**Folding six-rotor crop sprayer, 10 litres**

**Who and why**
- Growers and contractors with small, steep or wet fields where a tractor can't go.
- Two people carry the sprayer from a van to the field edge. One of them flies it.

**Goals**
- Payload 10 kg: 10 litres of water-based spray.
- About 10 minutes (0.17 h) of hover at full load on one charge.
- Full thrust at least 1.7 times the take-off weight.
- A full tank sprayed out in 5 minutes or less.
- Spray band at least 3 m wide from 2 m above the crop.

**Size and mass**
- At most 2.5 m across the turning blades.
- Stored with propellers on, inside a circle of 1.3 m and 0.7 m high.
- At most 18 kg with batteries and an empty tank.

**Use**
- Folding, filling and changing batteries need no tools.
- Stands on a 15° slope with a full tank.
- Survives a 2.5 g landing on the nose or tail ends of its landing gear.
- Works in sun, dust and spray drift, and is wiped and rinsed daily.

**Must fit**
- The growers' battery packs: 22.2 V, 16 Ah, 195 × 75 × 65 mm, 2 kg each. The supply is 44.4 V.
- Standard 110° flat-fan nozzles, size 015, at 3 bar.

**Volume and maker**
- 200 a year.
- A small aircraft workshop that cuts metal and moulds plastics.
- It can't make carbon laminate, and its hollow plastic mouldings can't take metal inserts.

**Design reasoning**

**Thrust, span and the folded circle**

I expect 14.7 kg with batteries and an empty tank. Leads and hoses could bring that to 15.7 kg, so I size for a take-off of 25.7 kg. Hover then takes 25.7 × 9.81 / 6 = 42 N a rotor. For gusts and climb I design each arm for 80 N, which is 1.9 times hover.

The 2.5 m limit would allow propellers of about 760 mm on rotors 870 mm from the centre, and they would need less power. But the arms have to fold, and the outer part of an arm can't be much longer than the legs are high. The hinges would move out to about 445 mm, and the folded machine would need a circle of almost 1.4 m. I choose 660 mm propellers, hinges at 340 mm and outer arms of 425 mm. The rotors are 765 mm apart, so the tips pass at 105 mm, and the swept span is 1,530 + 660 = 2,190 mm.

Folding sideways fails: the next hinge is 340 mm away, and an arm of 425 mm would run into it. The arms therefore fold down. The pivots are 530 mm above the ground, so a hanging motor of 40 mm radius clears it by about 60 mm. The lowest blade tip has only 10 mm, so folded blades need a clip, which the model lacks. Neighbouring blades overlap when folded, so the arms hang at staggered angles between 82° and 97° and are raised in turn.

**A hinge that thrust closes**

The pivot lies 20 mm under the tube's axis. Thrust makes 80 × 0.425 = 34 N m about it and presses the two hinge faces together. With the pivot above the tube, the lock, 40 mm away, would have to hold 850 N. Here it only holds up the arm's weight and takes landing shocks. The lock is a knob on an M6 stud. In three turns its 60° cone enters a seat set 0.15 mm outboard and wedges the faces shut.

An unlocked arm must not drop on someone's hand. Level, it pulls with about 3.7 N m. Ten disc springs draw the pivot together with 2.3 kN. Two phenolic flanges with a mean radius of 4.7 mm give 2 × 2,300 × 0.0047 × 0.2 = 4.3 N m at a friction of 0.2, and 6.5 at 0.3. A tabbed steel washer takes one flange's drag into the fork, so that it doesn't turn the pin in its nut.

At a friction of 0.2 that is only 1.16 times the arm's pull, and rinse water between the flanges can lower it. So this need is missed. Before release each hinge must get a sprung catch that holds the raised arm, with the knob undone, until a hand frees it. Level with the lock, 40 mm above the pivot, the catch must bear 3.7 / 0.04 = 93 N with no help from the brake. Its place beside the knob, its spring, and a grip that keeps fingers away from the closing faces have still to be worked out. The model doesn't have this catch yet.

**Arms and centre plates without carbon**

7075-T6 tube is what the shop can saw and drill. The inner tube is 25 × 1.5 mm. At the outer clamp's face it sees 80 × 0.588 = 47 N m over 614 mm³, or 77 MPa. The outer tube is 25 × 1 mm and sees 70 MPa where it leaves the hinge sleeve. Even tripled at the key screws' holes, both stay well below yield, near 500 MPa. Fatigue there has still to be worked out.

Each inner tube sits in two slit clamps between 1.5 mm plates. The arm's 50 N m becomes a couple of 50 / 0.0355 = 1.4 kN in each plate. Screws in clearance holes would let the clamps creep, so two 3 mm dowels per arm and plate carry it, at 700 / (3 × 1.5) = 156 MPa in the sheet.

At 200 sets a year I laser-cut the plates and mill the clamps, hinge halves and motor mounts from 6061. The tees and collars on the legs, four of each kind per machine, are moulded in glass-filled nylon. The hinge halves are bonded to the tubes and keyed by short screws whose tips end in the tube's wall. The bore stays open for the leads.

**Drive and supply**

At an estimated 3,200 rpm and 1.3 N m a rotor, hover stays under the motor's 1.5 N m rating. Full thrust needs about 1.3 × 1.9 = 2.5 N m, under its 3 N m peak. The propeller sits straight on the bell, so there is no reducer. A potted 60 A controller lies in each motor mount, on a 3 mm aluminium cover that cools it.

Two packs in series hold 44.4 × 16 = 710 Wh. Hover draws about 3,100 W, or 70 A. The plugs carry 150 A, and 300 A at peak, against 246 A for six motors at their peak. A distribution board feeds each arm through its own fuse. I leave out a main fuse, since it would stop all six rotors at once.

The arm leads run inside the tubes in a braided sleeve. Their plug, with two corners cut off, fits a 16.8 mm circle and passes the 18 mm bushes. A loop behind the plug gives the length that folding draws.

**Tank, batteries and legs share one space**

A tank slung on its own frame would lengthen the legs. Instead two 16 mm rails join the legs in pairs and the tank stands on them. Its sides bulge out between the legs, and the battery tray is screwed to its roof. That leaves 22 mm between packs and lower plate, enough to lift the packs over an 8 mm lip at the tail. Two hook-and-loop straps hold them. The filler stands ahead of the body, where a can reaches it.

The tank is rotationally moulded HDPE. Since the mould takes no inserts, blind bosses with brass threads are spin-welded into drilled holes.

For a landing on the skid ends I take 25.7 × 9.81 × 2.5 / 2 = 315 N at one tip. The skid overhangs its tee by 141 mm, so 44 N m over 166 mm³ gives 267 MPa. 6061 yields near 275 MPa and would have nothing in hand, so the gear is 7075-T6 too. The near leg takes 567 N. Below the rail its 18° lean turns that into 175 N across 264 mm, or 215 MPa.

**Spray**

A separate boom would be one more thing to fold. I hang the four nozzles under the two side and two rear motors, where the downwash carries the spray. The outer pair is 1.56 m apart. At 3 bar each passes about 0.6 l/min, 2.4 in all, and the 5 l/min pump covers that. Clear 6 mm hose runs under those four arms and bows out beside each hinge, so that raising the arm takes up the slack.

**Building and servicing it**

The tank is fitted out first, then the two leg frames are bolted to it from nose and tail. Lower plate, clamps and boards go on as one unit, then the upper plate. Each arm is built on the bench, slid into its clamps up to a shoulder, keyed and plugged in through the upper plate's hatch. To change an arm, the canopy comes off with six screws and the arm's hose, if it has one, is freed.

**Check against the brief**

- Payload: the tank should hold about 11 litres to the brim. To be tested with water.
- Hover: 0.17 h uses 527 of 710 Wh. A fifth should stay in the packs, which leaves 568 Wh, 8% above an estimate. Not shown until the power is measured.
- Thrust: 1.9 times the weight against 1.7, to be tested on a stand.
- Spraying out: 10 / 2.4 = 4.2 minutes at 3 bar. Five minutes still needs about 2.1 bar at the nozzles, after the losses in the hoses. To be tested.
- Band of 3 m: to be tested, since downwash shapes it.
- Span: 2.19 m against 2.5, met.
- Folded: just under 1.2 m with the widest arm at 82°, and about 0.61 m high, against 1.3 and 0.7 m. Met.
- Mass: 14.7 kg estimated, 15.7 with leads and hoses, against 18. Met.
- Packs: 195 mm in 197 mm between lined lips, met for size. The growers must say whether their plugs match and 246 A is allowed.
- Nozzles: 110° size 015 are specified, met for type and size. Whether they get 3 bar after the losses in the hoses is to be tested.
- No tools: met. Knobs, straps, plugs and the filler cap all work by hand.
- Slope: even with the centre of mass as high as the arms, 260 / 550 gives 25° against 15°. Met.
- Landing: the tubes hold on paper; the moulded tees, the leg sockets and the plates need a drop test.
- Rinsing: to be tested. The canopy only sheds water, so the distribution board must be coated with acrylic varnish after soldering, with its contacts masked; the model has it bare. The motors rely on varnish and bearing shields, which let water in, so they need sealed bearings.
- Sun, dust, spray drift: not shown. The tank needs UV-stabilised HDPE; seals and motors need tests in spray and dust.

There are weak spots. At 25.7 kg the full machine is over the line where a 25 kg class applies, and there the fill drops to 9.3 litres. The buyer must say whether the growers may fly above it. The tank's floor is flat around its sump and will hold a little liquid until the mould slopes it. The arms must be raised in the right order, or the blades foul each other; numbers on the arms, not drawn yet, must show it.

design.py (build123d, millimetres) builds the pieces and their assembly, and ends with product, the parts list, where each made piece names the folder of its shop programs. Its other words: bodies: what moves as one, the first standing still; joins: how the copies of a body hold; joints: a tree, each at 0 in the pose drawn; stops: copies that meet at the end of a range; cables: drawn only; order: each copy with the way it comes from, and how far; show: about six seconds of the product at work; carries: the load of its use; yearly: how many are made in a year; spec: the ratings, loads, sizes and flows of such a product; drives: what moves each axis; tools: tool points with their payload; balances: it walks, flies, swims or balances. Part 1 of 3:

FILE: design.py
import functools
import math

from build123d import *


def sin(a): return math.sin(math.radians(a))
def cos(a): return math.cos(math.radians(a))
def tan(a): return math.tan(math.radians(a))
def polar(r, a): return (r * cos(a), r * sin(a))


# ---- Layout: six arms, counted anticlockwise from +x; the nose is toward +y
ARM_Z, HINGE_R, ARM_L = 550, 340, 425
BEARINGS = range(0, 360, 60)
BETWEEN = range(30, 360, 60)
FOLDED = (92, 86, 82, 97, 94, 94)  # degrees below level
SPUN = (105, 105, 84, 94, 100, 96)  # blade against its arm
STALK_X = (14, -30)  # the two stations on a mount's cover
SPRAY_ARMS = {0: (STALK_X[0], -90), 3: (STALK_X[0], 90), 4: (STALK_X[1], -50), 5: (STALK_X[1], 50)}  # arm: station, and the way that its nozzle leans; every fan lies across the track
CLEAR = {3: 3.4, 4: 4.5, 5: 5.5}  # ISO 273 medium
PITCH = {3: 0.5, 4: 0.7, 5: 0.8, 6: 1}
SLIP, TIGHT = 0.15, 0.04  # a tube in its socket; a bush in its reamed hole, or a plug in its socket
LEAD_IN, PEG_HOLE = 0.5, 3.1  # the hole in a tube for the tip of an M3 screw that keys it

# ---- Centre body
PLATE_T, PLATE_GAP = 1.5, 34
PLATE_R = 6
PLATE_EDGE = 0.25  # outlines and windows, which hands and leads meet, are broken by this on both sides
LOWER_FLAT, LOWER_LOBE, UPPER_FLAT, UPPER_LOBE, PLATE_LOBE_W, HATCH_FLAT = 169, 192, 150, 184, 40, 84
CLAMP_R, CLAMP_W, CLAMP_T, CLAMP_BOLTS, CLAMP_SLIT, CLAMP_TAP = (110, 171), 40, 12, 33, (3, 5), 8
CLAMP_PLAY, CLAMP_STOP = 0.1, 1.5  # round the tube, until the slit is drawn shut; the inner clamp's shoulder
DOWEL, DOWEL_Y, DOWEL_PLAY = (3, 6), -10, 0.05  # ISO 2338, from each clamp into each plate
STANDOFF_R, STANDOFF_D, STANDOFF_TAP = 140, 6, 8
BLOCK_R, BLOCK_BOSS, BLOCK_PAD, BLOCK_WALL, BLOCK_H, BLOCK_INSERT = 163, 9, 24, 3, 12, (4, 5)
POST_D = 10  # between the plates, round each screw of a leg socket
FLOOR_Z = ARM_Z - PLATE_GAP / 2
BELLY_Z = FLOOR_Z - PLATE_T
ROOF_Z = FLOOR_Z + PLATE_GAP + PLATE_T

# ---- Canopy, from the arm plane
CANOPY_FLAT, CANOPY_LOBE, LOBE_W, LOBE_FLANK = 173, 196, 44, 55
CANOPY_RIM, CANOPY_DECK, CANOPY_CROWN, CROWN_SLOPE, CANOPY_DRAFT = -18, 40, 55, 3.5, 3
CANOPY_BEVEL, BEVEL_LEAN = 16, 55
WING_ROOT, WING_INNER, WING_REAR = (40, -24), (10, 50), (30, 40)  # corner; then skew and lean of each flank
STAR_TIP, STAR_HALF, STAR_TOP, STAR_BROW = -8, 20, (-26, 47), (-156, 52)
CANOPY_WALL, CANOPY_R, NOTCH_D = 1.5, 4, 28

# ---- Arms and hinges
TUBE_D, INNER_WALL, OUTER_WALL = 25, 1.5, 1
TUBE_ROOT = CLAMP_R[0] - CLAMP_T / 2 + CLAMP_STOP
HEAD_T, HEAD_W, HEAD_TOP_W, HEAD_WAIST = 10, 30, 22, (5, 10.5)
EAR_Z, EAR_R, EAR_BLEND, RELIEF = 20, 6, 4, 7.2
PIVOT_SLOT_Z, LOCK_SLOT_Z, EAR_ROOM_Z = 10.8, 6, 9.8  # where the reliefs begin, from the tube's axis
FOLD_MOST = 100
HEEL_Z = EAR_Z + HEAD_T / tan(FOLD_MOST / 2)  # the mitred heels meet at the end of the fold
SLEEVE_D, SLEEVE_FLATS, FLAT_W, SLEEVE_L, SLEEVE_BOLT = 29, 31, 6, 46, 30
WIRE_BORE, SLEEVE_FLOOR, LINER_L, LINER_FLANGE = 20, 11.5, 11, (24, 1)  # the tube's end keeps the cable bush in, and an XT60 plug passes its bore
TUBE_START = SLEEVE_FLOOR + LINER_FLANGE[1]
TONGUE_W, TONGUE_PLAY, LUG_W, LUG_PLAY = 14, 0.2, 6, 0.2
LUG_DRIFT = 0.2  # more room on the knob's side, toward which the pivot's springs draw the tongue on a thin or worn flange
PIN_D, PIN_PLAY, PIN_LEAD, PIN_HEAD, PIN_THREAD, PIN_SLOT = 6, 0.03, 0.3, (9, 8), (5, 14), (1.5, 1.5)
BUSH_D, BUSH_L, BUSH_FLANGE = 8, 5, (12, 1)
CHEEK = TONGUE_W / 2 + BUSH_FLANGE[1]
THRUST_WASHER, TAB_PLAY, TAB_R = (12, 6.2, 1), 0.1, 0.5  # under the pin's head, with a tab against the floor of the fork's slot
DISC_SPRING, DISCS_NESTED, DISC_STACK = (12, 5.2, 0.6), 5, 6.2  # two nests face each other, 6.7 high when free
LOCK_D, LOCK_INSERT, LOCK_BORE, LOCK_PLAY = 6, (7.3, 6), 8, 0.05  # M6 wire thread insert; the bore that guides the stud's head
STUD_END, STUD_THREAD, STUD_RELIEF, STUD_LAND, STUD_CONE, STUD_SLOT = (4.5, 8), 10, 1.5, 2.5, (3, 30), 1  # cone: length and half angle
LOCK_HOLE, LOCK_DRAW = 4, 0.15  # the lug's seat lies outboard of the cone by the draw
KNOB_HUB, KNOB_NECK, KNOB_H, KNOB_SPAN, KNOB_T, KNOB_PIN, KNOB_PIN_Z = (10, 11), 4, 16, 28, 5, (2, 10), 5
KNOB_TURNS = 3  # from locked until the stud's head stops in the ear, clear of the lug
KNOB_Y = HEAD_W / 2 - LOCK_INSERT[1] + STUD_THREAD
CONE_Y = KNOB_Y - KNOB_TURNS * PITCH[LOCK_D] - STUD_THREAD - STUD_LAND  # where the cone begins when it is locked
LOCK_MOUTH = LOCK_BORE - LOCK_PLAY + 2 * (LOCK_DRAW - (CONE_Y - LUG_W / 2) * tan(STUD_CONE[1]))
TIES_INNER, TIES_OUTER, TIE_W = (218, 280), (72, 300), 3

# ---- Motor mount, from the rotor axis on the tube's centre line
BOX_IN, BOX_OUT, BOX_W, BOX_TOP, BOX_BOTTOM, BOX_R = -58, 29, 50, 15, -34, 6
BOX_WALL, BOX_DECK, BOX_POST, BOX_STEP, POCKET_R = 1.5, 3, 12, (-51, -16), 5.5
NECK_END, NECK_FLOOR, JAW_W, JAW_Z, SLIT_W, SLIT_END = -84, -53, 18, -22, 3, -61
CROSS_SLIT_W, CROSS_SLIT_Z, CROSS_SLIT_R = 5, -6, 2  # under the neck, along the box's wall
CROSS_SLIT_X = BOX_IN - CROSS_SLIT_W / 2
PINCH_X, PINCH_Z, MOUNT_KEY_X = (-79, -68), -17.5, -64
COVER_T, COVER_INSET, COVER_TAP = 3, 5, 8
LEAD_SLOT, LEAD_LIP, SHAFT_ROOM = (-28, 16, 7), (2, 1), 14
ESC_X, ESC_SIZE, ESC_TAPE = -23, (50, 30, 13), (48, 17, 0.5)
ESC_TOP = BOX_BOTTOM + ESC_TAPE[2] + ESC_SIZE[2]

# ---- Motor and propeller
MOTOR_D, MOTOR_H, MOTOR_PCD, BELL_Z, BELL_TOP, SEAT_D = 80, 39, 32, 8, 36, 32
STATOR_D, STATOR_Z, SLOTS, POLES, SHAFT_D, TUBE_OD = 70, (13, 28), 24, 28, 8, 25
FLUX_RING_Z, BELL_SPIGOT = (BELL_Z + 2, 30), 1  # the bell's steel wall, and the spigot that centres its cap
MOTOR_BEARING, BEARING_Z = (8, 19, 6), (2, 25)  # 698-2Z
HUB_H, PROP_PCD, WASHER_D, WASHER_T = 10, 23, 32, 3
BLADE = ((6, 24, 8, 0), (24, 27, 8, 5), (44, 36, 7, 15), (66, 53, 6.5, 21), (92, 63, 6, 20), (125, 62, 5.4, 16.5), (165, 57, 4.7, 13), (205, 50, 4.1, 11),
         (245, 42, 3.3, 9), (280, 34, 2.6, 7.5), (305, 28, 2.1, 7), (321, 22, 1.8, 6.5), (330, 14, 1.4, 6.5))  # radius, chord, thickness, angle

# ---- Nozzles
STALK_FOOT, STALK_NECK, STALK_BOSS, STALK_LANCE, STALK_THREAD, STALK_SPIGOT = (30, 5), (9, 14), (16, 30), (12, 55), (10, 69), (8.5, 75.5)  # diameter, to
STALK_BORE, STALK_SCREWS, PORT_Z, PORT_FLAT, PORT_TAP, PORT_DRILL = 5, 22, 22, 6.3, 8.5, 10.3
FITTING_L, COLLAR_L, HOSE_D, FEED_D = 27, 7, 6, 8
NOZZLE_KNEE, NOZZLE_LEAN, NOZZLE_SPIGOT = 19, 35, 13
NOZZLE_Z, NOZZLE_NUT = 63, (16, 5)  # the nozzle is turned to its aim, half a turn either way at most, and locked by an ISO 4035 nut
NOZZLE_THREAD, NOZZLE_SOCKET, NOZZLE_SEAL, SEAL_GROOVE = 7.5, (8.6, 14.5), (7, 1), (72.3, 73.7)  # the O-ring seals in the socket at any aim

# ---- Landing gear; places on a leg are measured up from the skid's axis
SKID_X, SKID_D, SKID_L, LEG_Y, LEG_D, SPLAY, GEAR_WALL = 260, 16, 520, 100, 18, 18, 1
FOAM_D, FOAM_L, FOAM_END, FOAM_BORE = 34, 140, 6, SKID_D - 0.4
SKID_Z = FOAM_D / 2
LEG_L = (BELLY_Z - SKID_Z) / cos(SPLAY)
LEG_TOP_X = SKID_X - LEG_L * sin(SPLAY)
TEE_WALL, TEE_RUN, TEE_BRANCH, LEG_FOOT, FOOT_BOLT, RAIL_SEAT, RAIL_BOLT, BOSS_D = 2.5, 38, 42, 11, 28, 15, 30, 9
RAIL_Z, COLLAR_AT, COLLAR_H = 286, 398, 44
RAIL_AT = (RAIL_Z - SKID_Z) / cos(SPLAY)
RAIL_X = SKID_X - RAIL_AT * sin(SPLAY)
SEAT_LEDGE, SPIGOT_POCKET = 3, 8
LEG_PAD = LEG_D / 2 + TEE_WALL + 0.5
SOCKET_HEAD, SOCKET_SLEEVE, SOCKET_BOLT, SOCKET_SCREWS, SOCKET_CORE = (34, 16), (23, 50), 36, 23, 10

# ---- Tank, from its flat underside
TANK_Z = RAIL_Z + SKID_D / 2
TANK_WALL, TANK_R, TANK_H, TANK_HALF, TANK_TAIL = 3, 10, 146, 115, -162
BOSS_FLANGE, BOSS_BODY = (16, 2), (11, 14)  # blind, and spin-welded into the wall in place of moulded-in inserts
INSERT_HEAD, INSERT_FLATS, INSERT_L, INSERT_WAIST, INSERT_THREAD = (9, 1), 6, 13.5, (5.2, 6, 9), 12  # waist: diameter, from, to
FLANK_Y = LEG_Y - LEG_PAD - BOSS_FLANGE[1]
TAIL_CREASE, TAIL_LEAN, TAIL_VEE, EAVE_Z = 72, 30, 5, 118
CHEEK_X, CHEEK_Y, CHEEK_Z = 181, 55, (55, 100)
KEEL_Y, KEEL_HALF, KEEL_Z = -172, 12, 62
SNOUT_HALF, SNOUT_END, SNOUT_RISE, SNOUT_CHIN = 52, 260, 114, 98
FILLER_Y, FILLER_D, FILLER_L, FILLER_MOUTH = 208, 80, 24, 62
SUMP_Y, SUMP_DEPTH, SUMP_HALF, SUMP_SPAN = -48, 40, 36, (100, -90, 2)
WELL_D, WELL_Z, WELL_R, OUTLET_D, OUTLET_L, OUTLET_MOUTH = 62, -64, 8, 36, 19, 20
STRAINER_LEDGE = 2
FILLER_NECK, OUTLET_NECK = (FILLER_D, FILLER_L, FILLER_MOUTH, STRAINER_LEDGE), (OUTLET_D, OUTLET_L, OUTLET_MOUTH, 0)
NECK_FOOT, NECK_RELIEF, NECK_PILOT = (2, 2.5), (2, 4.5), 3  # a side and high
GASKET_T, SQUEEZED, PORT_D, PORT_L, PORT_PITCH, VENT_D = 2, 1.7, 13.16, 8, 1.337, 6  # port: G1/4
FILLER_CAP, OUTLET_CAP = (FILLER_D, 20, 3, 12), (OUTLET_D, 16, PORT_L, 8)  # thread, skirt, top, flutes
NECK_PITCH, CAP_WALL, CAP_EDGE, CAP_RELIEF, FLUTE, GASKET_OVER = 3, 4, 1, (4.5, 0.2), (10, 1.2), 1
TRAY_W, TRAY_T, TRAY_SCREWS, TRAY_SCREWS_Y, TRAY_PLAY = 186, 1.5, (168, 144), -18, 1
LIP_W, LIP_H, LIP_R, LINING = 160, (8, 12), 4, (75, 1)  # at the tail and at the nose; a foam strip under each pack
PACK, PACK_Y, STRAP_Y, STRAP_W, STRAP_T = (75, 195, 65), -5, (-55, 30), 25, 1.5
PUMP_AT, PUMP_SCREWS, PUMP_AXIS, PUMP_HEAD_X, PUMP_PORT = (-25, 40), (40, 58), -27, -62, 36
PUMP_FOOT = (11, 7, 2)  # rubber grommet: lip, waist, and the lip's thickness
METER_AT, METER_L, METER_AXIS = (-86, 70), 56, 15
TRAY_Z = TANK_Z + TANK_H + BOSS_FLANGE[1]

# ---- Electrics under the canopy
BOARD_FLAT, BOARD_T, BOARD_LIFT, DECK_LIFT, DECK_SIZE, DECK_T = 56, 2, 4, 14, (98, 62), 2.5
BOARD_HOLES = [polar(50, a) for a in (30, 150, 210, 330)]
BOARD_Z = FLOOR_Z + BOARD_LIFT
DECK_Z = BOARD_Z + BOARD_T + DECK_LIFT
XT60, XT60_R, XT30, XT30_AT = (16, 15.5, 8), 40, (10.2, 5.2, 9), ((-7, -47), (7, -47))
FEED_PADS, FEED_HOLE, MAIN_LEAD = ((-7, 46), (7, 46)), 5.8, 7.5  # 6 AWG
XT60_PINS, XT30_PINS = 7.2, 5
QS8, QS8_AT, QS8_SCREWS, QS8_PINS, QS8_LONG = (17, 35), ((-23, 124), (23, 124)), 44, 17, (12, 24, 9)  # long: socket, plug and its nose
CONTROLLER, PAD_T = (54, 40, 15), 3
MODULE_X = 142
MODULES = {"Power module": ((-MODULE_X, 0), (34, 40, 14)), "Radio receiver": ((MODULE_X, 0), (26, 40, 12))}
GNSS_AT, GNSS_SIZE, LAMP_Y, AERIAL_AT, AERIAL_L = (0, -108), (50, 12), -118, (184.5, 14), 100
GROMMET_AT, GROMMET_HOLE = polar(92, 30), 14
TEE_X, FEED_TEE, LEAD_TIE_X = 140, (-52, 148), 80  # the tees and their hoses lie outside the battery bay
HOSE_TEES = ((*FEED_TEE, -90), (TEE_X, 0, 0), (-TEE_X, 0, 180))  # place, and bearing of the branch
TEE_HOLE, TEE_D, TEE_ARM = (9, 9), 13, 20

LOW = (Align.CENTER, Align.CENTER, Align.MIN)
HIGH = (Align.CENTER, Align.CENTER, Align.MAX)
CUT = Mode.SUBTRACT
X, Y, Z = Vector(1, 0, 0), Vector(0, 1, 0), Vector(0, 0, 1)


# ---- Features
def rod(start, along, d, length, mode=Mode.ADD):
    with Locations(Plane(origin=start, z_dir=along)):
        Cylinder(d / 2, length, align=LOW, mode=mode)


def through(middle, along, d, length=80):
    rod(Vector(middle) - along * length / 2, along, d, length, CUT)


def sink(mouth, along, d, edge=LEAD_IN):
    with Locations(Plane(origin=mouth, z_dir=along)):
        Cone(d / 2 + edge, d / 2, edge, align=LOW, mode=CUT)


def tapped(mouth, along, d, depth):
    """A blind thread, and its tap drill three pitches deeper."""
    rod(mouth, along, d, depth, CUT)
    rod(mouth, along, d - PITCH[d], depth + 3 * PITCH[d], CUT)


def brick(xs, ys, zs, mode=Mode.ADD):
    with Locations((sum(xs) / 2, sum(ys) / 2, sum(zs) / 2)):
        Box(*(abs(b - a) for a, b in (xs, ys, zs)), mode=mode)


def spun(*points):
    """A profile of (radius, z), revolved about z."""
    with BuildSketch(Plane.XZ) as profile:
        Polygon(*points, align=None)
    revolve(profile.sketch, Axis.Z)


def ring(outer, inner, height):
    with BuildPart() as p:
        Cylinder(outer / 2, height, align=LOW)
        through((0, 0, height / 2), Z, inner, height)
    return p.part


def slope(point, bearing, lean):
    """A facet through the point; its outward normal has that bearing, and leans up."""
    return Plane(origin=point, z_dir=(cos(bearing) * cos(lean), sin(bearing) * cos(lean), sin(lean)))


def turned(place, plane):
    return Plane(place * plane.location)


def faceted(planes, inset):
    with BuildPart() as p:
        Box(1200, 1200, 1200)
        for plane in planes:
            split(bisect_by=plane.offset(-inset), keep=Keep.BOTTOM)
    return p.part


def grid(across, along, middle=(0, 0)):
    return [(middle[0] + i * across / 2, middle[1] + j * along / 2) for j in (-1, 1) for i in (-1, 1)]


def on_arms(points):
    return [(x * cos(a) - y * sin(a), x * sin(a) + y * cos(a)) for a in BEARINGS for x, y in points]


# ---- Canopy
@functools.cache
def canopy_core():
    """The facets, set in by the edge radius."""
    floor = slope((0, 0, CANOPY_RIM - 20), 0, -90)
    crown = slope((0, 0, CANOPY_CROWN), 90, 90 - CROWN_SLOPE)
    sides = [turned(Rot(0, 0, a), slope((CANOPY_FLAT, 0, CANOPY_RIM), 0, CANOPY_DRAFT)) for a in BETWEEN]
    bevels = [turned(Pos(0, 0, CANOPY_CROWN) * Rot(-CROWN_SLOPE, 0, 0) * Rot(0, 0, a), slope((CANOPY_FLAT - CANOPY_BEVEL, 0, 0), 0, BEVEL_LEAN)) for a in BETWEEN if a % 90]
    lobe = [slope((CANOPY_LOBE, 0, CANOPY_RIM), 0, CANOPY_DRAFT), slope((CANOPY_LOBE - 51, 0, 0), 180, 0)]
    for s in (1, -1):
        lobe += [slope((CANOPY_LOBE, s * LOBE_W / 2, CANOPY_RIM), s * LOBE_FLANK, CANOPY_DRAFT), slope((0, s * 50, 0), s * 90, 0)]
    star = [floor, sides[4], slope((0, *STAR_TOP), 90, 88), slope((0, *STAR_BROW), -90, 70), slope((0, 0, CANOPY_DECK - 10), 0, -90),
            *[slope((0, STAR_TIP, CANOPY_DECK), 90 - s * (90 - STAR_HALF), 45) for s in (1, -1)]]
    with BuildPart() as blank:
        add(faceted([floor, crown, *sides, *bevels], CANOPY_R))
        for a in BEARINGS:
            add(faceted([floor, crown, *[turned(Rot(0, 0, a), f) for f in lobe]], CANOPY_R))
    with BuildPart() as p:
        add(blank.part & faceted([slope((0, 0, CANOPY_DECK), 0, 90)], CANOPY_R))
        for s in (1, -1):
            root = (s * WING_ROOT[0], WING_ROOT[1], CANOPY_DECK)
            add(blank.part & faceted([slope(root, 90 + s * (90 + WING_INNER[0]), WING_INNER[1]), slope(root, -90 - s * WING_REAR[0], WING_REAR[1])], CANOPY_R))
        add(faceted(star, CANOPY_R))
    return p.part


def canopy_skin(inset):
    with BuildPart() as p:
        add(canopy_core())
        offset(amount=CANOPY_R - inset, kind=Kind.ARC)
    return p.part


def make_canopy():
    with BuildPart() as p:
        add(canopy_skin(0))
        add(canopy_skin(CANOPY_WALL), mode=CUT)
        split(bisect_by=Plane.XY.offset(CANOPY_RIM))
        for a in BEARINGS:
            with BuildSketch(turned(Rot(0, 0, a), Plane.YZ.offset(CANOPY_LOBE - 10))):
                SlotCenterPoint((0, -20), (0, 0), NOTCH_D)
            extrude(amount=20, mode=CUT)
    return p.part


def make_canopy_block():
    # Bonded to the skirt; its insert takes a screw that comes up through the lower plate
    face = CANOPY_FLAT - CANOPY_WALL / cos(CANOPY_DRAFT) - (-PLATE_GAP / 2 - CANOPY_RIM) * tan(CANOPY_DRAFT) - BLOCK_R
    with BuildPart() as p:
        with BuildSketch():
            with Locations((face, 0)):
                Rectangle(BLOCK_WALL, BLOCK_PAD, align=(Align.MAX, Align.CENTER))
                Rectangle(face, BLOCK_WALL, align=(Align.MAX, Align.CENTER))
        extrude(amount=BLOCK_H, taper=CANOPY_DRAFT)
        Cone(BLOCK_BOSS / 2, BLOCK_BOSS / 2 - BLOCK_H * tan(1), BLOCK_H, align=LOW)
        rod((0, 0, 0), Z, *BLOCK_INSERT, CUT)
        with Locations((0, 0, BLOCK_INSERT[1])):
            Cone(BLOCK_INSERT[0] / 2, CLEAR[3] / 2, BLOCK_H - BLOCK_INSERT[1], align=LOW, mode=CUT)
    return p.part


def make_canopy_insert():
    with BuildPart() as p:
        Cylinder(BLOCK_INSERT[0] / 2, BLOCK_INSERT[1], align=HIGH)
        through((0, 0, 0), Z, 3)
    return p.part


# ---- Centre body
CLAMP_HOLES = on_arms([(r, s * CLAMP_BOLTS / 2) for r in CLAMP_R for s in (-1, 1)])
STOP_HOLES = on_arms([(CLAMP_R[0], 0)])
DOWEL_HOLES = on_arms([(r, DOWEL_Y) for r in CLAMP_R])
STANDOFF_AT = [(0, s * STANDOFF_R) for s in (1, -1)]
BLOCK_AT = [polar(BLOCK_R, a) for a in BETWEEN]
SOCKET_HOLES = [(i * LEG_TOP_X, j * LEG_Y + k * SOCKET_SCREWS / 2) for j in (-1, 1) for i in (1, -1) for k in (-1, 1)]
QS8_HOLES = [(x, y + s * QS8_SCREWS / 2) for x, y in QS8_AT for s in (-1, 1)]
TEE_PLACES = [Pos(x, y, BELLY_Z - TEE_D / 2) * Rot(0, 0, a) for x, y, a in HOSE_TEES]
TEE_HOLES = [tuple((t * Pos(*TEE_HOLE)).position)[:2] for t in TEE_PLACES]
LOWER_HOLES = {CLEAR[3]: CLAMP_HOLES + STANDOFF_AT + BLOCK_AT + BOARD_HOLES + QS8_HOLES + TEE_HOLES, CLEAR[5]: SOCKET_HOLES, 6.5: [AERIAL_AT, (0, LAMP_Y)]}
UPPER_HOLES = {CLEAR[3]: CLAMP_HOLES + STOP_HOLES + STANDOFF_AT, CLEAR[5]: SOCKET_HOLES}
REAMED_HOLES = {DOWEL[0] + DOWEL_PLAY: DOWEL_HOLES}
DECK_HOLES = {CLEAR[3]: BOARD_HOLES}


def lobed(flat, lobe, flare):
    root = flat / cos(30) - flare * tan(30)
    with BuildSketch() as s:
        Polygon(*on_arms([(root, -flare), (lobe, -PLATE_LOBE_W / 2), (lobe, PLATE_LOBE_W / 2), (root, flare)]), align=None)
        fillet(s.vertices(), PLATE_R)
    return s.sketch


def drilled(holes):
    for d, places in holes.items():
        with Locations(*places):
            Cylinder(d / 2, 20, mode=CUT)


def lower_blank():
    with BuildPart() as p:
        with BuildSketch():
            add(lobed(LOWER_FLAT, LOWER_LOBE, 32))
            with Locations(*QS8_AT):
                RectangleRounded(QS8[0] + 0.4, QS8[1] + 0.4, 2.5, mode=CUT)
            with Locations(GROMMET_AT):
                Circle(GROMMET_HOLE / 2, mode=CUT)
        extrude(amount=PLATE_T)
        drilled(LOWER_HOLES)
    return p.part


def make_lower_plate():
    with BuildPart() as p:
        add(lower_blank())
        drilled(REAMED_HOLES)
    return p.part


def upper_blank():
    with BuildPart() as p:
        with BuildSketch() as hatch:
            RegularPolygon(HATCH_FLAT, 6, major_radius=False, rotation=30)
            fillet(hatch.vertices(), 20)
        extrude(lobed(UPPER_FLAT, UPPER_LOBE, 38), amount=PLATE_T, dir=Z)
        extrude(hatch.sketch, amount=PLATE_T, mode=CUT)
        drilled(UPPER_HOLES)
    return p.part


def make_upper_plate():
    with BuildPart() as p:
        add(upper_blank())
        drilled(REAMED_HOLES)
    return p.part


def clamp_outline():
    with BuildSketch() as s:
        RectangleRounded(CLAMP_W, PLATE_GAP, 1.5)
    return s.sketch


def make_root_clamp(stop=0):
    """A slit ring between the plates; the long screw on its +y side draws it shut, and its dowels take the arm's 1.4 kN of shear into each plate."""
    top, side = PLATE_GAP / 2, CLAMP_BOLTS / 2
    with BuildPart() as p:
        extrude(Plane.YZ * clamp_outline(), amount=CLAMP_T / 2, both=True)
        rod((CLAMP_T / 2, 0, 0), -X, TUBE_D + CLAMP_PLAY, CLAMP_T - stop, CUT)
        sink((CLAMP_T / 2, 0, 0), -X, TUBE_D + CLAMP_PLAY)
        brick((-CLAMP_T, CLAMP_T), (0, CLAMP_W), CLAMP_SLIT, CUT)
        for s in (1, -1):
            tapped((0, -side, s * top), Z * -s, 3, CLAMP_TAP)
            rod((0, DOWEL_Y, s * top), Z * -s, DOWEL[0], DOWEL[1] - PLATE_T, CUT)
        rod((0, side, top), -Z, CLEAR[3], top - CLAMP_SLIT[0], CUT)
        through((0, side, 0), Z, 3)  # M3
        if stop:
            through((0, 0, 0), X, WIRE_BORE)
            rod((0, 0, 0), Z, 3, top, CUT)  # M3, for the screw that keys the tube
    return p.part


def make_stop_clamp(): return make_root_clamp(CLAMP_STOP)
def make_leg_post(): return ring(POST_D, CLEAR[5], PLATE_GAP)


def dowel(d, length):
    r, edge = d / 2, d / 10
    with BuildPart() as p:
        spun((0, 0), (r - edge, 0), (r, edge), (r, length - edge), (r - edge, length), (0, length))
    return p.part


def make_clamp_dowel(): return dowel(*DOWEL)
def make_knob_pin(): return dowel(*KNOB_PIN)


def make_standoff():
    with BuildPart() as p:
        Cylinder(STANDOFF_D / 2, PLATE_GAP, align=LOW)
        chamfer(p.edges().filter_by(GeomType.CIRCLE), 0.3)
        tapped((0, 0, 0), Z, 3, STANDOFF_TAP)
        tapped((0, 0, PLATE_GAP), -Z, 3, STANDOFF_TAP)
    return p.part


def make_controller_deck():
    with BuildPart() as p:
        with BuildSketch():
            RectangleRounded(*DECK_SIZE, PLATE_R)
        extrude(amount=DECK_T)
        drilled(DECK_HOLES)
    return p.part


def make_distribution_board():
    with BuildPart() as p:
        with BuildSketch():
            RegularPolygon(BOARD_FLAT, 6, major_radius=False, rotation=30)
        extrude(amount=BOARD_T)
        drilled({3.2: BOARD_HOLES, FEED_HOLE: FEED_PADS, 2.7: on_arms([(XT60_R - 1, s * XT60_PINS / 2) for s in (-1, 1)]) + [(x + s * XT30_PINS / 2, y) for x, y in XT30_AT for s in (-1, 1)]})
    return p.part


# ---- Tubes, along z: diameter, wall, length, and cross holes as (z, direction, diameter)
TUBES = {
    "inner": (TUBE_D, INNER_WALL, HINGE_R - TUBE_START - TUBE_ROOT, [(r - TUBE_ROOT, X, PEG_HOLE) for r in (CLAMP_R[0], HINGE_R - SLEEVE_BOLT)]),
    "outer": (TUBE_D, OUTER_WALL, ARM_L + NECK_FLOOR - LINER_FLANGE[1] - TUBE_START, [(SLEEVE_BOLT - TUBE_START, X, PEG_HOLE), (ARM_L + MOUNT_KEY_X - TUBE_START, Y, PEG_HOLE)]),
    "leg": (LEG_D, GEAR_WALL, LEG_L - SOCKET_HEAD[1] - LEG_FOOT, [(FOOT_BOLT - LEG_FOOT, X, CLEAR[3]), (RAIL_AT - LEG_FOOT, Y, CLEAR[3]),
                                                                (COLLAR_AT - LEG_FOOT, Y, CLEAR[4]), (LEG_L - SOCKET_BOLT - LEG_FOOT, Y, CLEAR[3])]),
    "skid": (SKID_D, GEAR_WALL, SKID_L, [(SKID_L / 2 + s * LEG_Y, X, CLEAR[3]) for s in (-1, 1)]),
    "rail": (SKID_D, GEAR_WALL, 2 * (RAIL_X - RAIL_SEAT), [(RAIL_X - RAIL_SEAT + s * (RAIL_X - RAIL_BOLT), Y, CLEAR[3]) for s in (-1, 1)]),
}


def tube(d, wall, length, holes):
    with BuildPart() as p:
        with BuildSketch():
            Circle(d / 2)
            Circle(d / 2 - wall, mode=CUT)
        extrude(amount=length)
        for z, along, hole in holes:
            through((0, 0, z), along, hole)
    return p.part


def make_inner_tube(): return tube(*TUBES["inner"])
def make_outer_tube(): return tube(*TUBES["outer"])
def make_leg(): return tube(*TUBES["leg"])
def make_skid(): return tube(*TUBES["skid"])
def make_tank_rail(): return tube(*TUBES["rail"])


# ---- Folding hinge: the origin is on the tube's axis, in the face where the halves meet
def hinge_side(s):
    """The head from the side; s is the way that its sleeve points."""
    corners = [(0, -EAR_Z), (s * HEAD_T, -HEEL_Z), (s * HEAD_T, EAR_Z + EAR_R), (0, EAR_Z + EAR_R)]
    with BuildSketch() as side:
        Polygon(*corners[::s], align=None)
        with Locations((0, EAR_Z), (0, -EAR_Z)):
            Circle(EAR_R)
        roots = [(0, EAR_Z - EAR_R), (0, EAR_R - EAR_Z), (s * EAR_R * sin(FOLD_MOST / 2), -EAR_Z - EAR_R * cos(FOLD_MOST / 2))]
        fillet([side.vertices().sort_by_distance(root)[0] for root in roots], EAR_BLEND)
    return side.sketch


def hinge_front(s):
    """The fork keeps its full width on the knob's side."""
    top = EAR_Z + EAR_R
    half = [(HEAD_W / 2, -HEEL_Z), (HEAD_W / 2, HEAD_WAIST[0]), (HEAD_TOP_W / 2, HEAD_WAIST[1]), (HEAD_TOP_W / 2, top)]
    with BuildSketch() as front:
        Polygon(*(half if s > 0 else [half[0], (HEAD_W / 2, top)]), *[(-y, z) for y, z in reversed(half)], align=None)
        fillet([v for v in front.vertices() if abs(v.Y - HEAD_WAIST[1]) < 0.01], EAR_BLEND)
    return front.sketch


def sleeve_section():
    """Round, with two flats for the heads of the screws that key the tube."""
    r, w, h = SLEEVE_D / 2, FLAT_W / 2, SLEEVE_FLATS / 2
    x, y = polar(r, math.degrees(math.atan2(h, w) - math.acos(r / math.hypot(w, h))))
    with BuildSketch() as section:
        with BuildLine():
            for s in (1, -1):
                ThreePointArc((s * x, -s * y), (s * r, 0), (s * x, s * y))
                Polyline((s * x, s * y), (s * w, s * h), (-s * w, s * h), (-s * x, s * y))
        make_face()
    return section.sketch


def hinge_half(s):
    with BuildPart() as p:
        extrude(Plane.XZ * hinge_side(s), amount=HEAD_W / 2, both=True)
        extrude(Plane.YZ * hinge_front(s), amount=HEAD_T, both=True, mode=Mode.INTERSECT)
        extrude(Plane.YZ.offset(s * HEAD_T) * sleeve_section(), amount=SLEEVE_L - HEAD_T, dir=X * s)
        rod((s * SLEEVE_FLOOR, 0, 0), X * s, TUBE_D + SLIP, SLEEVE_L, CUT)
        sink((s * SLEEVE_L, 0, 0), X * -s, TUBE_D + SLIP)
        through((0, 0, 0), X, WIRE_BORE)
        through((s * SLEEVE_BOLT, 0, 0), Z, 3)  # M3 in each wall: the screws' tips end in the tube's wall, and leave its bore free
    return p.part


def fork_reliefs():
    """Slots for the tongue with its bushes and thrust washer, and for the lock lug."""
    near = THRUST_WASHER[2] + TONGUE_PLAY
    with BuildSketch() as s:
        for width, aside, z in ((2 * CHEEK + near, -near / 2, -PIVOT_SLOT_Z - 15), (LUG_W + LUG_PLAY + LUG_DRIFT, LUG_DRIFT / 2, LOCK_SLOT_Z + 15)):
            with Locations((aside, z)):
                RectangleRounded(width, 30, 2.2)
    return s.sketch


def tongue_reliefs():
    """Room for the four ears of the fork."""
    with BuildSketch() as s:
        for width, way in ((TONGUE_W, -1), (LUG_W, 1)):
            with Locations(*[(k * (width / 2 + 10), way * (EAR_ROOM_Z + 15)) for k in (-1, 1)]):
                RectangleRounded(20, 30, 2.2)
    return s.sketch


def make_hinge_fork():
    with BuildPart() as p:
        add(hinge_half(-1))
        extrude(Plane.YZ.offset(-RELIEF) * fork_reliefs(), amount=20, dir=X, mode=CUT)
        through((0, 0, -EAR_Z), Y, PIN_D)
        rod((0, 0, -EAR_Z), -Y, PIN_HEAD[0], HEAD_W, CUT)  # for the pin's head
        sink((0, -HEAD_W / 2, -EAR_Z), Y, PIN_HEAD[0], PIN_LEAD)
        rod((0, HEAD_W / 2 - LOCK_INSERT[1], EAR_Z), -Y, LOCK_BORE, HEAD_W, CUT)  # the stud goes in through the far ear
        through((0, 0, EAR_Z), Y, LOCK_INSERT[0])  # tapped for the insert
    return p.part


def make_hinge_tongue():
    with BuildPart() as p:
        add(hinge_half(1))
        extrude(Plane.YZ.offset(RELIEF) * tongue_reliefs(), amount=20, dir=-X, mode=CUT)
        through((0, 0, -EAR_Z), Y, BUSH_D)
        through((LOCK_DRAW, 0, EAR_Z), Y, LOCK_HOLE)
        with Locations(Plane(origin=(LOCK_DRAW, LUG_W / 2, EAR_Z), z_dir=-Y)):
            Cone(LOCK_MOUTH / 2, LOCK_HOLE / 2, (LOCK_MOUTH - LOCK_HOLE) / 2 / tan(STUD_CONE[1]), align=LOW, mode=CUT)
    return p.part


PIN_SEAT = CHEEK + THRUST_WASHER[2]
PIN_SHANK = PIN_SEAT + HEAD_W / 2 - 0.5


def make_pivot_pin():
    """Its head slides in the fork's near ear. The locknut and disc springs draw head, thrust washer, bushes and tongue against the far ear with 2.3 kN,
    and both bushes' flanges brake the arm. The nut is set with medium threadlocker, so that folding cannot work it back."""
    r, head, high, screwed, end = (PIN_D - PIN_PLAY) / 2, PIN_HEAD[0] - PIN_PLAY, PIN_HEAD[1], PIN_THREAD[0] / 2, PIN_SHANK + PIN_THREAD[1]
    with BuildPart() as p:
        spun((0, high), (head / 2 - 0.5, high), (head / 2, high - 0.5), (head / 2, 0), (r, 0), (r, PIN_LEAD - PIN_SHANK), (r - PIN_LEAD, -PIN_SHANK),
             (screwed, -PIN_SHANK), (screwed, 0.5 - end), (screwed - 0.5, -end), (0, -end))
        brick((-head, head), (-PIN_SLOT[0] / 2, PIN_SLOT[0] / 2), (high - PIN_SLOT[1], high), CUT)
    return p.part


def make_pivot_bush():
    (flange, t), r = BUSH_FLANGE, (BUSH_D + TIGHT) / 2
    with BuildPart() as p:
        spun((PIN_D / 2 + 0.01, t), (flange / 2, t), (flange / 2, 0), (r, 0), (r, -BUSH_L), (PIN_D / 2 + 0.01, -BUSH_L))
    return p.part


def make_cable_bush():
    (flange, t), r = LINER_FLANGE, WIRE_BORE / 2
    with BuildPart() as p:
        spun((r - 1, t), (flange / 2, t), (flange / 2, 0), (r, 0), (r, -LINER_L), (r - 1, -LINER_L))
        fillet(p.edges().filter_by(GeomType.CIRCLE).group_by(SortBy.RADIUS)[0], 0.5)
    return p.part


def make_thrust_washer():
    """Its tab keeps it from turning with the arm, so that the bush's friction goes into the fork and not into the pin's thread."""
    outer, bore, t = THRUST_WASHER
    with BuildPart() as p:
        with BuildSketch() as outline:
            Circle(outer / 2)
            Rectangle(RELIEF - TAB_PLAY, outer, align=(Align.MAX, Align.CENTER))
            fillet(outline.vertices().group_by(Axis.X)[0], TAB_R)
            Circle(bore / 2, mode=CUT)
        extrude(amount=t)
    return p.part


def make_lock_insert(): return ring(LOCK_INSERT[0], LOCK_D, LOCK_INSERT[1])


def make_pivot_washer():
    # The stack of disc springs as fitted, squeezed by 0.5, and drawn as one piece
    outer, inner, nest = DISC_SPRING[0] / 2, DISC_SPRING[1] / 2, DISCS_NESTED * DISC_SPRING[2]
    rise = DISC_STACK / 2 - nest
    with BuildPart() as p:
        spun((inner, 0), (inner + 1, 0), (outer, rise), (outer, DISC_STACK - rise), (inner + 1, DISC_STACK), (inner, DISC_STACK),
             (inner, DISC_STACK - nest), (outer - 1, DISC_STACK / 2), (inner, nest))
    return p.part


def knob_form():
    r, high = KNOB_HUB[0] / 2, KNOB_HUB[1]
    with BuildPart() as p:
        with BuildSketch(Plane.XY.offset(KNOB_NECK)):
            SlotOverall(KNOB_SPAN, KNOB_T)
        extrude(amount=KNOB_H - KNOB_NECK, taper=3)
        fillet(p.edges().group_by(Axis.Z)[-1], 1.5)
        spun((0, 0), (r - 0.2, 0), (r, KNOB_NECK), (r - 0.2, high - 2), (r - 2, high), (0, high))
        rod((0, 0, 0), Z, STUD_END[0] + 0.1, STUD_END[1], CUT)
    return p.part


def make_lock_knob():
    with BuildPart() as p:
        add(knob_form())
        through((0, 0, KNOB_PIN_Z), Y, KNOB_PIN[0])
    return p.part


STUD_TIP = -STUD_THREAD - STUD_LAND - STUD_CONE[0]


def make_knob_stud():
    """Its cone bears on the inboard flank of the lug's seat, and wedges the hinge faces shut. Its head is guided in the ear, and keeps the knob captive."""
    (end, high), r, head = STUD_END, LOCK_D / 2, (LOCK_BORE - LOCK_PLAY) / 2
    with BuildPart() as p:
        spun((0, high), (end / 2 - 0.4, high), (end / 2, high - 0.4), (end / 2, 0), (r - 0.5, 0), (r, -0.5), (r, STUD_RELIEF - STUD_THREAD), (end / 2, STUD_RELIEF - STUD_THREAD),
             (end / 2, -STUD_THREAD), (head, -STUD_THREAD), (head, -STUD_THREAD - STUD_LAND), (head - STUD_CONE[0] * tan(STUD_CONE[1]), STUD_TIP), (0, STUD_TIP))
        brick((-STUD_SLOT / 2, STUD_SLOT / 2), (-head, head), (STUD_TIP, STUD_TIP + STUD_SLOT), CUT)
        through((0, 0, KNOB_PIN_Z), Y, KNOB_PIN[0])
    return p.part


# ---- Motor mount
MOTOR_HOLES = [polar(MOTOR_PCD / 2, a) for a in range(45, 360, 90)]
PROP_HOLES = [polar(PROP_PCD / 2, a) for a in range(45, 360, 90)]
COVER_HOLES = grid(BOX_OUT - BOX_IN - 2 * COVER_INSET, BOX_W - 2 * COVER_INSET, ((BOX_IN + BOX_OUT) / 2, 0))
STALK_HOLES = [(x, s * STALK_SCREWS / 2) for x in STALK_X for s in (-1, 1)]


def box_outline():
    with BuildSketch() as s:
        with Locations(((BOX_IN + BOX_OUT) / 2, 0)):
            RectangleRounded(BOX_OUT - BOX_IN, BOX_W, BOX_R)
    return s.sketch


def box_pocket(start):
    end = BOX_OUT - BOX_WALL
    with BuildSketch() as s:
        with Locations(((start + end) / 2, 0)):
            Rectangle(end - start, BOX_W - 2 * BOX_WALL)
        chamfer([v for v in s.vertices() if v.X > 0 or start < BOX_STEP[0]], BOX_POST)
        if start >= BOX_STEP[0]:
            chamfer([v for v in s.vertices() if v.X < 0], BOX_POST - 4)
        fillet(s.vertices(), POCKET_R)
    return s.sketch


def lead_slot(grow=0):
    x, long, wide = LEAD_SLOT
    with BuildSketch() as s:
        with Locations((x, 0)):
            SlotOverall(long + 2 * grow, wide + 2 * grow, rotation=90)
    return s.sketch


def neck_section():
    with BuildSketch() as s:
        add(sleeve_section(), rotation=90)
        with Locations((0, JAW_Z / 2)):
            Rectangle(JAW_W, -JAW_Z)
        fillet([v for v in s.vertices() if JAW_Z + 1 < v.Y < -1 and abs(v.X) < JAW_W / 2 + 0.1], 6)
    return s.sketch


def make_motor_mount():
    """The cross slit frees the jaws from the box, so that they close on the tube over their whole length. The pinch screws are tightened to 0.4 N m."""
    with BuildPart() as p:
        extrude(Plane.XY.offset(BOX_BOTTOM) * box_outline(), amount=BOX_TOP - BOX_BOTTOM, dir=Z)
        extrude(Plane.YZ.offset(NECK_END) * neck_section(), amount=BOX_IN - NECK_END, dir=X)
        for start, top in ((BOX_IN + BOX_WALL, BOX_STEP[1]), (BOX_STEP[0], BOX_TOP - BOX_DECK)):
            extrude(Plane.XY.offset(BOX_BOTTOM) * box_pocket(start), amount=top - BOX_BOTTOM, dir=Z, mode=CUT)
        rod((NECK_END, 0, 0), X, TUBE_D + CLAMP_PLAY, NECK_FLOOR - NECK_END, CUT)
        sink((NECK_END, 0, 0), X, TUBE_D + CLAMP_PLAY)
        through((MOUNT_KEY_X, 0, 0), Y, 3)  # M3 in each wall, for the screws that set the rotor upright and keep the mount on
        rod((NECK_END, 0, 0), X, WIRE_BORE, -NECK_END - 40, CUT)
        with BuildSketch(Plane.XY.offset(JAW_Z)):
            SlotCenterPoint((NECK_END, 0), (SLIT_END - SLIT_W / 2, 0), SLIT_W)
        extrude(amount=-JAW_Z - TUBE_D / 2 + 0.5, mode=CUT)
        with BuildSketch(Plane.XZ):
            with Locations((CROSS_SLIT_X, CROSS_SLIT_Z)):
                RectangleRounded(CROSS_SLIT_W, -JAW_Z, CROSS_SLIT_R, align=(Align.CENTER, Align.MAX))
        extrude(amount=BOX_W / 2, both=True, mode=CUT)
        for x in PINCH_X:
            rod((x, 0, PINCH_Z), Y, CLEAR[3], JAW_W, CUT)
            rod((x, 0, PINCH_Z), -Y, 3, JAW_W, CUT)  # M3
        with BuildSketch(Plane.XY.offset(BOX_TOP)):
            with Locations(*MOTOR_HOLES):
                Circle(CLEAR[4] / 2)
            Circle(SHAFT_ROOM / 2)
            add(lead_slot())
        extrude(amount=-BOX_DECK, mode=CUT)
        extrude(Plane.XY.offset(BOX_TOP) * lead_slot(LEAD_LIP[0]), amount=LEAD_LIP[1], dir=-Z, mode=CUT)
        for x, y in COVER_HOLES:
            tapped((x, y, BOX_BOTTOM), Z, 3, COVER_TAP)
    return p.part


def make_mount_cover():
    """Closes the mount and cools the speed controller; the stalk holes that stay free drain it."""
    with BuildPart() as p:
        extrude(box_outline(), amount=COVER_T, dir=Z)
        drilled({CLEAR[3]: COVER_HOLES, 3: STALK_HOLES})  # M3
    return p.part


def make_lead_grommet():
    """The motor's base keeps its lip in the deck's recess."""
    with BuildPart() as p:
        extrude(lead_slot(), amount=BOX_DECK, dir=-Z)
        extrude(lead_slot(LEAD_LIP[0] - 0.2), amount=LEAD_LIP[1], dir=-Z)
        extrude(lead_slot(-1.5), amount=BOX_DECK, dir=-Z, mode=CUT)
    return p.part


def make_speed_controller():
    with BuildPart() as p:
        Box(*ESC_SIZE, align=LOW)
        fillet(p.edges().filter_by(Axis.Z), 4)
    return p.part


def make_thermal_tape():
    with BuildPart() as p:
        Box(*ESC_TAPE, align=LOW)
    return p.part


# ---- Outrunner, from the underside of its base
def make_motor_base():
    seat, wide = MOTOR_BEARING[1:]
    top = BEARING_Z[1] + wide
    with BuildPart() as p:
        spun((seat / 2, 0), (MOTOR_D / 2 - 3, 0), (MOTOR_D / 2 - 1, 3), (21, 3), (21, 9), (TUBE_OD / 2, 9), (TUBE_OD / 2, top), (seat / 2, top), (seat / 2, top - wide),
             (seat / 2 - 1, top - wide), (seat / 2 - 1, BEARING_Z[0] + wide), (seat / 2, BEARING_Z[0] + wide))
        with Locations((0, 0, 3)):
            with PolarLocations(MOTOR_D / 2 - 4.5, SLOTS):
                Box(6, 4, BELL_Z - 4, align=LOW)
        for x, y in MOTOR_HOLES:
            rod((x, y, 0), Z, 4, 8, CUT)
        extrude(lead_slot(), amount=3, dir=Z, mode=CUT)
    return p.part


def make_motor_stator():
    with BuildPart() as p:
        with BuildSketch(Plane.XY.offset(STATOR_Z[0])):
            Circle(22)
            with PolarLocations(28, SLOTS):
                Rectangle(13, 2.4)
            with PolarLocations(STATOR_D / 2 - 0.8, SLOTS):
                Rectangle(1.4, 7)
            Circle(TUBE_OD / 2, mode=CUT)
        extrude(amount=STATOR_Z[1] - STATOR_Z[0])
    return p.part


def make_motor_winding():
    low, high = STATOR_Z
    with BuildPart() as p:
        with Locations((0, 0, (low + high) / 2)):
            with PolarLocations(28, SLOTS):
                Box(10, 5.4, high - low + 5)
                Box(10, 2.4, high - low, mode=CUT)
        spun((25, low - 3.5), (31, low - 3.5), (31, low - 2), (25, low - 2))
    return p.part


def make_motor_bearing():
    return ring(MOTOR_BEARING[1], SHAFT_D + 0.04, MOTOR_BEARING[2])


def make_motor_bell():
    r, seam = MOTOR_D / 2, FLUX_RING_Z[1]
    with BuildPart() as p:
        spun((r - 2, seam), (r, seam), (r, BELL_TOP - 1.5), (r - 1.5, BELL_TOP), (SEAT_D / 2, BELL_TOP), (SEAT_D / 2, MOTOR_H), (SHAFT_D / 2, MOTOR_H),
             (SHAFT_D / 2, 31.05), (5.5, 31.05), (5.5, 32), (SEAT_D / 2, 32), (SEAT_D / 2, BELL_TOP - 2.5), (r - 2 - BELL_SPIGOT, BELL_TOP - 2.5),
             (r - 2 - BELL_SPIGOT, seam - BELL_SPIGOT), (r - 2, seam - BELL_SPIGOT))
        with BuildSketch(Plane.XY.offset(BELL_TOP)):
            with PolarLocations(28, 6):
                SlotOverall(16, 7, rotation=90)
        extrude(amount=-3, mode=CUT)
        for x, y in PROP_HOLES:
            rod((x, y, MOTOR_H), -Z, 3, 7, CUT)
    return p.part


def make_flux_ring():
    """The iron behind the magnets, which carries their flux from pole to pole."""
    r, (low, high) = MOTOR_D / 2, FLUX_RING_Z
    with BuildPart() as p:
        spun((r - 2, low), (r, low), (r, high), (r - 2, high))
    return p.part


def make_magnet_ring():
    """The magnets' retainer, at the mouth of the bell."""
    r = MOTOR_D / 2
    with BuildPart() as p:
        spun((r - 4, BELL_Z), (r - 0.5, BELL_Z), (r, BELL_Z + 0.5), (r, BELL_Z + 2), (r - 2, BELL_Z + 2), (r - 2, STATOR_Z[0] - 1), (r - 4, STATOR_Z[0] - 1))
    return p.part


def make_motor_magnets():
    r = MOTOR_D / 2 - 2
    with BuildPart() as p:
        with BuildSketch(Plane.XY.offset(STATOR_Z[0] - 1)):
            Circle(r)
            Circle(STATOR_D / 2 + 0.6, mode=CUT)
            with PolarLocations(r - 2, POLES):
                Rectangle(3, 1.5, mode=CUT)
        extrude(amount=STATOR_Z[1] - STATOR_Z[0] + 2)
    return p.part


def make_motor_shaft():
    r, top = SHAFT_D / 2, MOTOR_H + 6
    with BuildPart() as p:
        spun((0, 0.3), (r, 0.3), (r, 1.2), (5.5, 1.2), (5.5, 1.95), (r, 1.95), (r, top - 0.5), (r - 0.5, top), (0, top))
    return p.part


def aerofoil(r, chord, thick, angle, hand):
    wing = min(r / 65, 1)

    def point(t):
        u = cos(t)
        along = chord / 2 * (u - 0.18 * wing)
        up = thick / 2 * sin(t) * (1 + 0.45 * wing * u) + 0.03 * wing * chord * (0.5 - u * u)
        return Vector(r, hand * (along * cos(angle) - up * sin(angle)), HUB_H / 2 + along * sin(angle) + up * cos(angle))

    return Wire([Edge.make_spline([point(t) for t in range(start, start + 181, 30)], parameters=list(range(7))) for start in (0, 180)])

def propeller(hand):
    blade = Solid.make_loft([aerofoil(*row, hand) for row in BLADE])
    with BuildPart() as p:
        Cylinder(SEAT_D / 2, HUB_H, align=LOW, rotation=(0, 0, 90))
        add(blade)
        add(blade.rotate(Axis.Z, 180))
        through((0, 0, 0), Z, SHAFT_D + 0.05)
        for x, y in PROP_HOLES:
            through((x, y, 0), Z, 3.2)
    return p.part


def make_propeller_ccw(): return propeller(1)
def make_propeller_cw(): return propeller(-1)


def make_propeller_plate():
    with BuildPart() as p:
        Cylinder(WASHER_D / 2, WASHER_T, align=LOW)
        drilled({CLEAR[3]: PROP_HOLES, SHAFT_D: [(0, 0)]})
    return p.part


# ---- Nozzles: z points away from the mount
def stalk_profile():
    (foot, a), (neck, b), (boss, c), (lance, e), (thread, f), (spigot, end) = STALK_FOOT, STALK_NECK, STALK_BOSS, STALK_LANCE, STALK_THREAD, STALK_SPIGOT
    (g, h), root = SEAL_GROOVE, NOZZLE_SEAL[0] / 2
    return [(foot / 2, 0), (foot / 2, a), (neck / 2, a), (neck / 2, b), (boss / 2, b), (boss / 2, c - 2), (lance / 2, c), (lance / 2, e),
            (spigot / 2, e), (spigot / 2, e + 2), (thread / 2, e + 2), (thread / 2, f - (thread - spigot) / 2), (spigot / 2, f),
            (spigot / 2, g), (root, g), (root, h), (spigot / 2, h), (spigot / 2, end - LEAD_IN), (spigot / 2 - LEAD_IN, end)]


def make_nozzle_stalk():
    end = STALK_SPIGOT[1]
    with BuildPart() as p:
        spun((0, 0), *stalk_profile(), (0, end))
        brick((PORT_FLAT, 20), (-10, 10), (STALK_NECK[1], STALK_BOSS[1]), CUT)
        rod((0, 0, end), -Z, STALK_BORE, end - PORT_Z, CUT)
        rod((PORT_FLAT, 0, PORT_Z), -X, 6, PORT_TAP, CUT)  # M6, for the push fitting
        rod((PORT_FLAT, 0, PORT_Z), -X, 5, PORT_DRILL, CUT)
        for s in (-1, 1):
            rod((0, s * STALK_SCREWS / 2, 0), Z, CLEAR[3], STALK_FOOT[1], CUT)
    return p.part


def make_push_fitting():
    with BuildPart() as p:
        with BuildSketch():
            RegularPolygon(5.5, 6, major_radius=False)
        extrude(amount=6)
        spun((0, -4), (3, -4), (3, 0), (4.5, 0), (4.5, 14), (5.5, 16), (5.5, FITTING_L), (0, FITTING_L))
        through((0, 0, 0), Z, 3.5)
        rod((0, 0, FITTING_L), -Z, HOSE_D + 0.2, 10, CUT)
    return p.part


def make_release_collar():
    with BuildPart() as p:
        spun((3.1, 0), (5, 0), (5, COLLAR_L - 3), (6, COLLAR_L - 3), (6, COLLAR_L), (3.1, COLLAR_L))
    return p.part


def make_nozzle_body():
    """With its anti-drip valve on the side away from the lean."""
    knee, out, side = Vector(0, 0, NOZZLE_KNEE), Vector(sin(NOZZLE_LEAN), 0, cos(NOZZLE_LEAN)), Vector(-cos(NOZZLE_LEAN), 0, sin(NOZZLE_LEAN))
    with BuildPart() as p:
        with BuildSketch():
            RegularPolygon(7.5, 6, major_radius=False)
        extrude(amount=9)
        rod((0, 0, 0), Z, 14, NOZZLE_KNEE)
        rod(knee - out * 11, out, 19, 11 + NOZZLE_SPIGOT)
        rod(knee, out, 15, NOZZLE_SPIGOT + 9)
        rod(knee, side, 13, 14)
        with BuildSketch(Plane(origin=knee + side * 12, z_dir=side)):
            Circle(10)
            with PolarLocations(10.6, 8):
                Circle(1.8, mode=CUT)
        extrude(amount=8)
        rod(knee + side * 20, side, 11, 4)
        rod((0, 0, 0), Z, STALK_THREAD[0], NOZZLE_THREAD, CUT)
        sink((0, 0, NOZZLE_THREAD), Z, NOZZLE_SOCKET[0])
        rod((0, 0, 0), Z, *NOZZLE_SOCKET, CUT)
        rod((0, 0, 0), Z, STALK_BORE, NOZZLE_KNEE + 1, CUT)
        rod(knee - out * 2, out, 5, 30, CUT)
    return p.part


def make_nozzle_seal():
    with BuildPart() as p:
        Torus(sum(NOZZLE_SEAL) / 2, NOZZLE_SEAL[1] / 2)
    return p.part


def make_nozzle_nut():
    flats, high = NOZZLE_NUT
    with BuildPart() as p:
        with BuildSketch():
            RegularPolygon(flats / 2, 6, major_radius=False)
        extrude(amount=high)
        with BuildSketch(Plane.XZ):
            Polygon((STALK_THREAD[0] / 2, 0), (flats / 2, 0), (flats / 2 + 1.3, 1), (flats / 2 + 1.3, high - 1), (flats / 2, high), (STALK_THREAD[0] / 2, high), align=None)
        revolve(axis=Axis.Z, mode=Mode.INTERSECT)
    return p.part


def make_nozzle_cap():
    with BuildPart() as p:
        spun((7.5, 0), (11.5, 0), (11.5, 12), (9, 17), (5.5, 17), (5, 23), (3, 26), (0.8, 26), (0.8, 20), (2.5, 17), (2.5, 9), (7.5, 9))
        with PolarLocations(12, 2, start_angle=90):
            Box(6, 3.5, 13, align=LOW)
        brick((-0.6, 0.6), (-6, 6), (24, 26), CUT)
    return p.part


HOSE_DROP, LEADS_OFF = ((d + HOSE_D) / 2 + 0.2 for d in (TUBE_D, SKID_D))


def tie(d, drop):
    """Round a tube, and the hose or leads beside it."""
    def loop(grow):
        big, small = d / 2 + grow, HOSE_D / 2 + 0.2 + grow
        a = math.degrees(math.asin((big - small) / drop))
        with BuildSketch() as s:
            Circle(big)
            with Locations((0, -drop)):
                Circle(small)
            Polygon(polar(big, -a), polar(big, 180 + a), (-small * cos(a), -drop - small * sin(a)), (small * cos(a), -drop - small * sin(a)), align=None)
        return s.sketch
    with BuildPart() as p:
        extrude(Plane.YZ * loop(0.9), amount=TIE_W / 2, both=True)
        brick((-2.2, 2.2), (-2.2, 2.2), (-drop - 3, -drop - 8))
        extrude(Plane.YZ * loop(0), amount=TIE_W, both=True, mode=CUT)
    return p.part


def make_cable_tie(): return tie(TUBE_D, HOSE_DROP)
def make_lead_tie(): return tie(SKID_D, LEADS_OFF)


# ---- Landing gear: z is the leg's axis
def pad(middle, along, reach, d=BOSS_D):
    """A drafted bolt boss to each side."""
    for s in (1, -1):
        with Locations(Plane(origin=middle, z_dir=along * s)):
            Cone(d / 2 + reach * tan(2), d / 2, reach, align=LOW)


RAIL_WAY = Vector(-cos(SPLAY), 0, sin(SPLAY))
MOULDED_TEES = {  # sockets as (start, direction, bore, from, to), bolts as (middle, direction, reach, size)
    "skid": ([((0, -TEE_RUN / 2, 0), Y, SKID_D, 0, TEE_RUN), ((0, 0, 0), Z, LEG_D, LEG_FOOT, TEE_BRANCH)], [((0, 0, 0), X, LEG_PAD, 3), ((0, 0, FOOT_BOLT), X, LEG_PAD, 3)]),
    "rail": ([((0, 0, -TEE_RUN / 2), Z, LEG_D, 0, TEE_RUN)], [((0, 0, 0), Y, LEG_PAD, 3)]),
    "collar": ([((0, 0, -COLLAR_H / 2), Z, LEG_D, 0, COLLAR_H)], [((0, 0, 0), Y, LEG_PAD, 4)]),
}


def moulded_tee(sockets, bolts, spigot=None):
    with BuildPart() as p:
        if spigot:
            add(spigot)
        for start, along, d, seat, end in sockets:
            rod(start, along, d + 2 * TEE_WALL, end)
        for middle, along, reach, size in bolts:
            pad(middle, along, reach, BOSS_D + 2 * (size - 3))
        for start, along, d, seat, end in sockets:
            rod(Vector(start) + along * seat, along, d + SLIP, end - seat, CUT)
            sink(Vector(start) + along * end, -along, d + SLIP)
            if seat:
                rod(start, along, d - SEAT_LEDGE, seat, CUT)
            else:
                sink(start, along, d + SLIP)
        for middle, along, reach, size in bolts:
            through(middle, along, CLEAR[size])
    return p.part


def rail_spigot():
    """Goes into the rail; cored from both sides, each way from its bolt."""
    r = SKID_D / 2 - GEAR_WALL - SLIP / 2
    with BuildPart() as p:
        spun((0, 0), (SKID_D / 2, 0), (SKID_D / 2, RAIL_SEAT), (r, RAIL_SEAT), (r, TEE_BRANCH - 1), (r - 1, TEE_BRANCH), (0, TEE_BRANCH))
        for s in (1, -1):
            for a, b in ((0, RAIL_BOLT - 3), (RAIL_BOLT + 3, TEE_BRANCH - TEE_WALL)):
                with BuildSketch(Plane(origin=(0, s * TEE_WALL / 2, (a + b) / 2), x_dir=X, z_dir=Y * s)):
                    RectangleRounded(SPIGOT_POCKET, b - a, 1)
                extrude(amount=SKID_D / 2, taper=-1.5, mode=CUT)
        through((0, 0, RAIL_BOLT), Y, CLEAR[3])
    return Rot(0, SPLAY - 90, 0) * p.part


def make_skid_tee(): return moulded_tee(*MOULDED_TEES["skid"])
def make_rail_tee(): return moulded_tee(*MOULDED_TEES["rail"], rail_spigot())
def make_tank_collar(): return moulded_tee(*MOULDED_TEES["collar"])


SOCKET_UP = Vector(sin(SPLAY), 0, cos(SPLAY))
SOCKET_TAP = 9.5


def make_leg_socket():
    (head, seat), (sleeve, end) = SOCKET_HEAD, SOCKET_SLEEVE
    with BuildPart() as p:
        spun((SOCKET_CORE / 2, 7), (head / 2, 7), (head / 2, -seat), (sleeve / 2, -seat), (sleeve / 2, -end), ((LEG_D + SLIP) / 2, -end), ((LEG_D + SLIP) / 2, -seat), (SOCKET_CORE / 2, -seat))
        sink((0, 0, -end), Z, LEG_D + SLIP)
        split(bisect_by=Plane(origin=(0, 0, 0), z_dir=SOCKET_UP), keep=Keep.BOTTOM)
        through((0, 0, -SOCKET_BOLT), Y, CLEAR[3])
        for s in (-1, 1):
            tapped((0, s * SOCKET_SCREWS / 2, 0), -SOCKET_UP, 5, SOCKET_TAP)
    return p.part


def make_skid_sleeve():
    r = FOAM_D / 2
    with BuildPart() as p:
        spun((FOAM_BORE / 2, 0), (FOAM_BORE / 2, FOAM_END - FOAM_L), (r - 5.5, FOAM_END - FOAM_L), (r, FOAM_END - FOAM_L + 16), (r, FOAM_END), (0, FOAM_END), (0, 0))
        fillet(p.edges().filter_by(GeomType.CIRCLE).group_by(Axis.Z)[-1], 7)
    return p.part
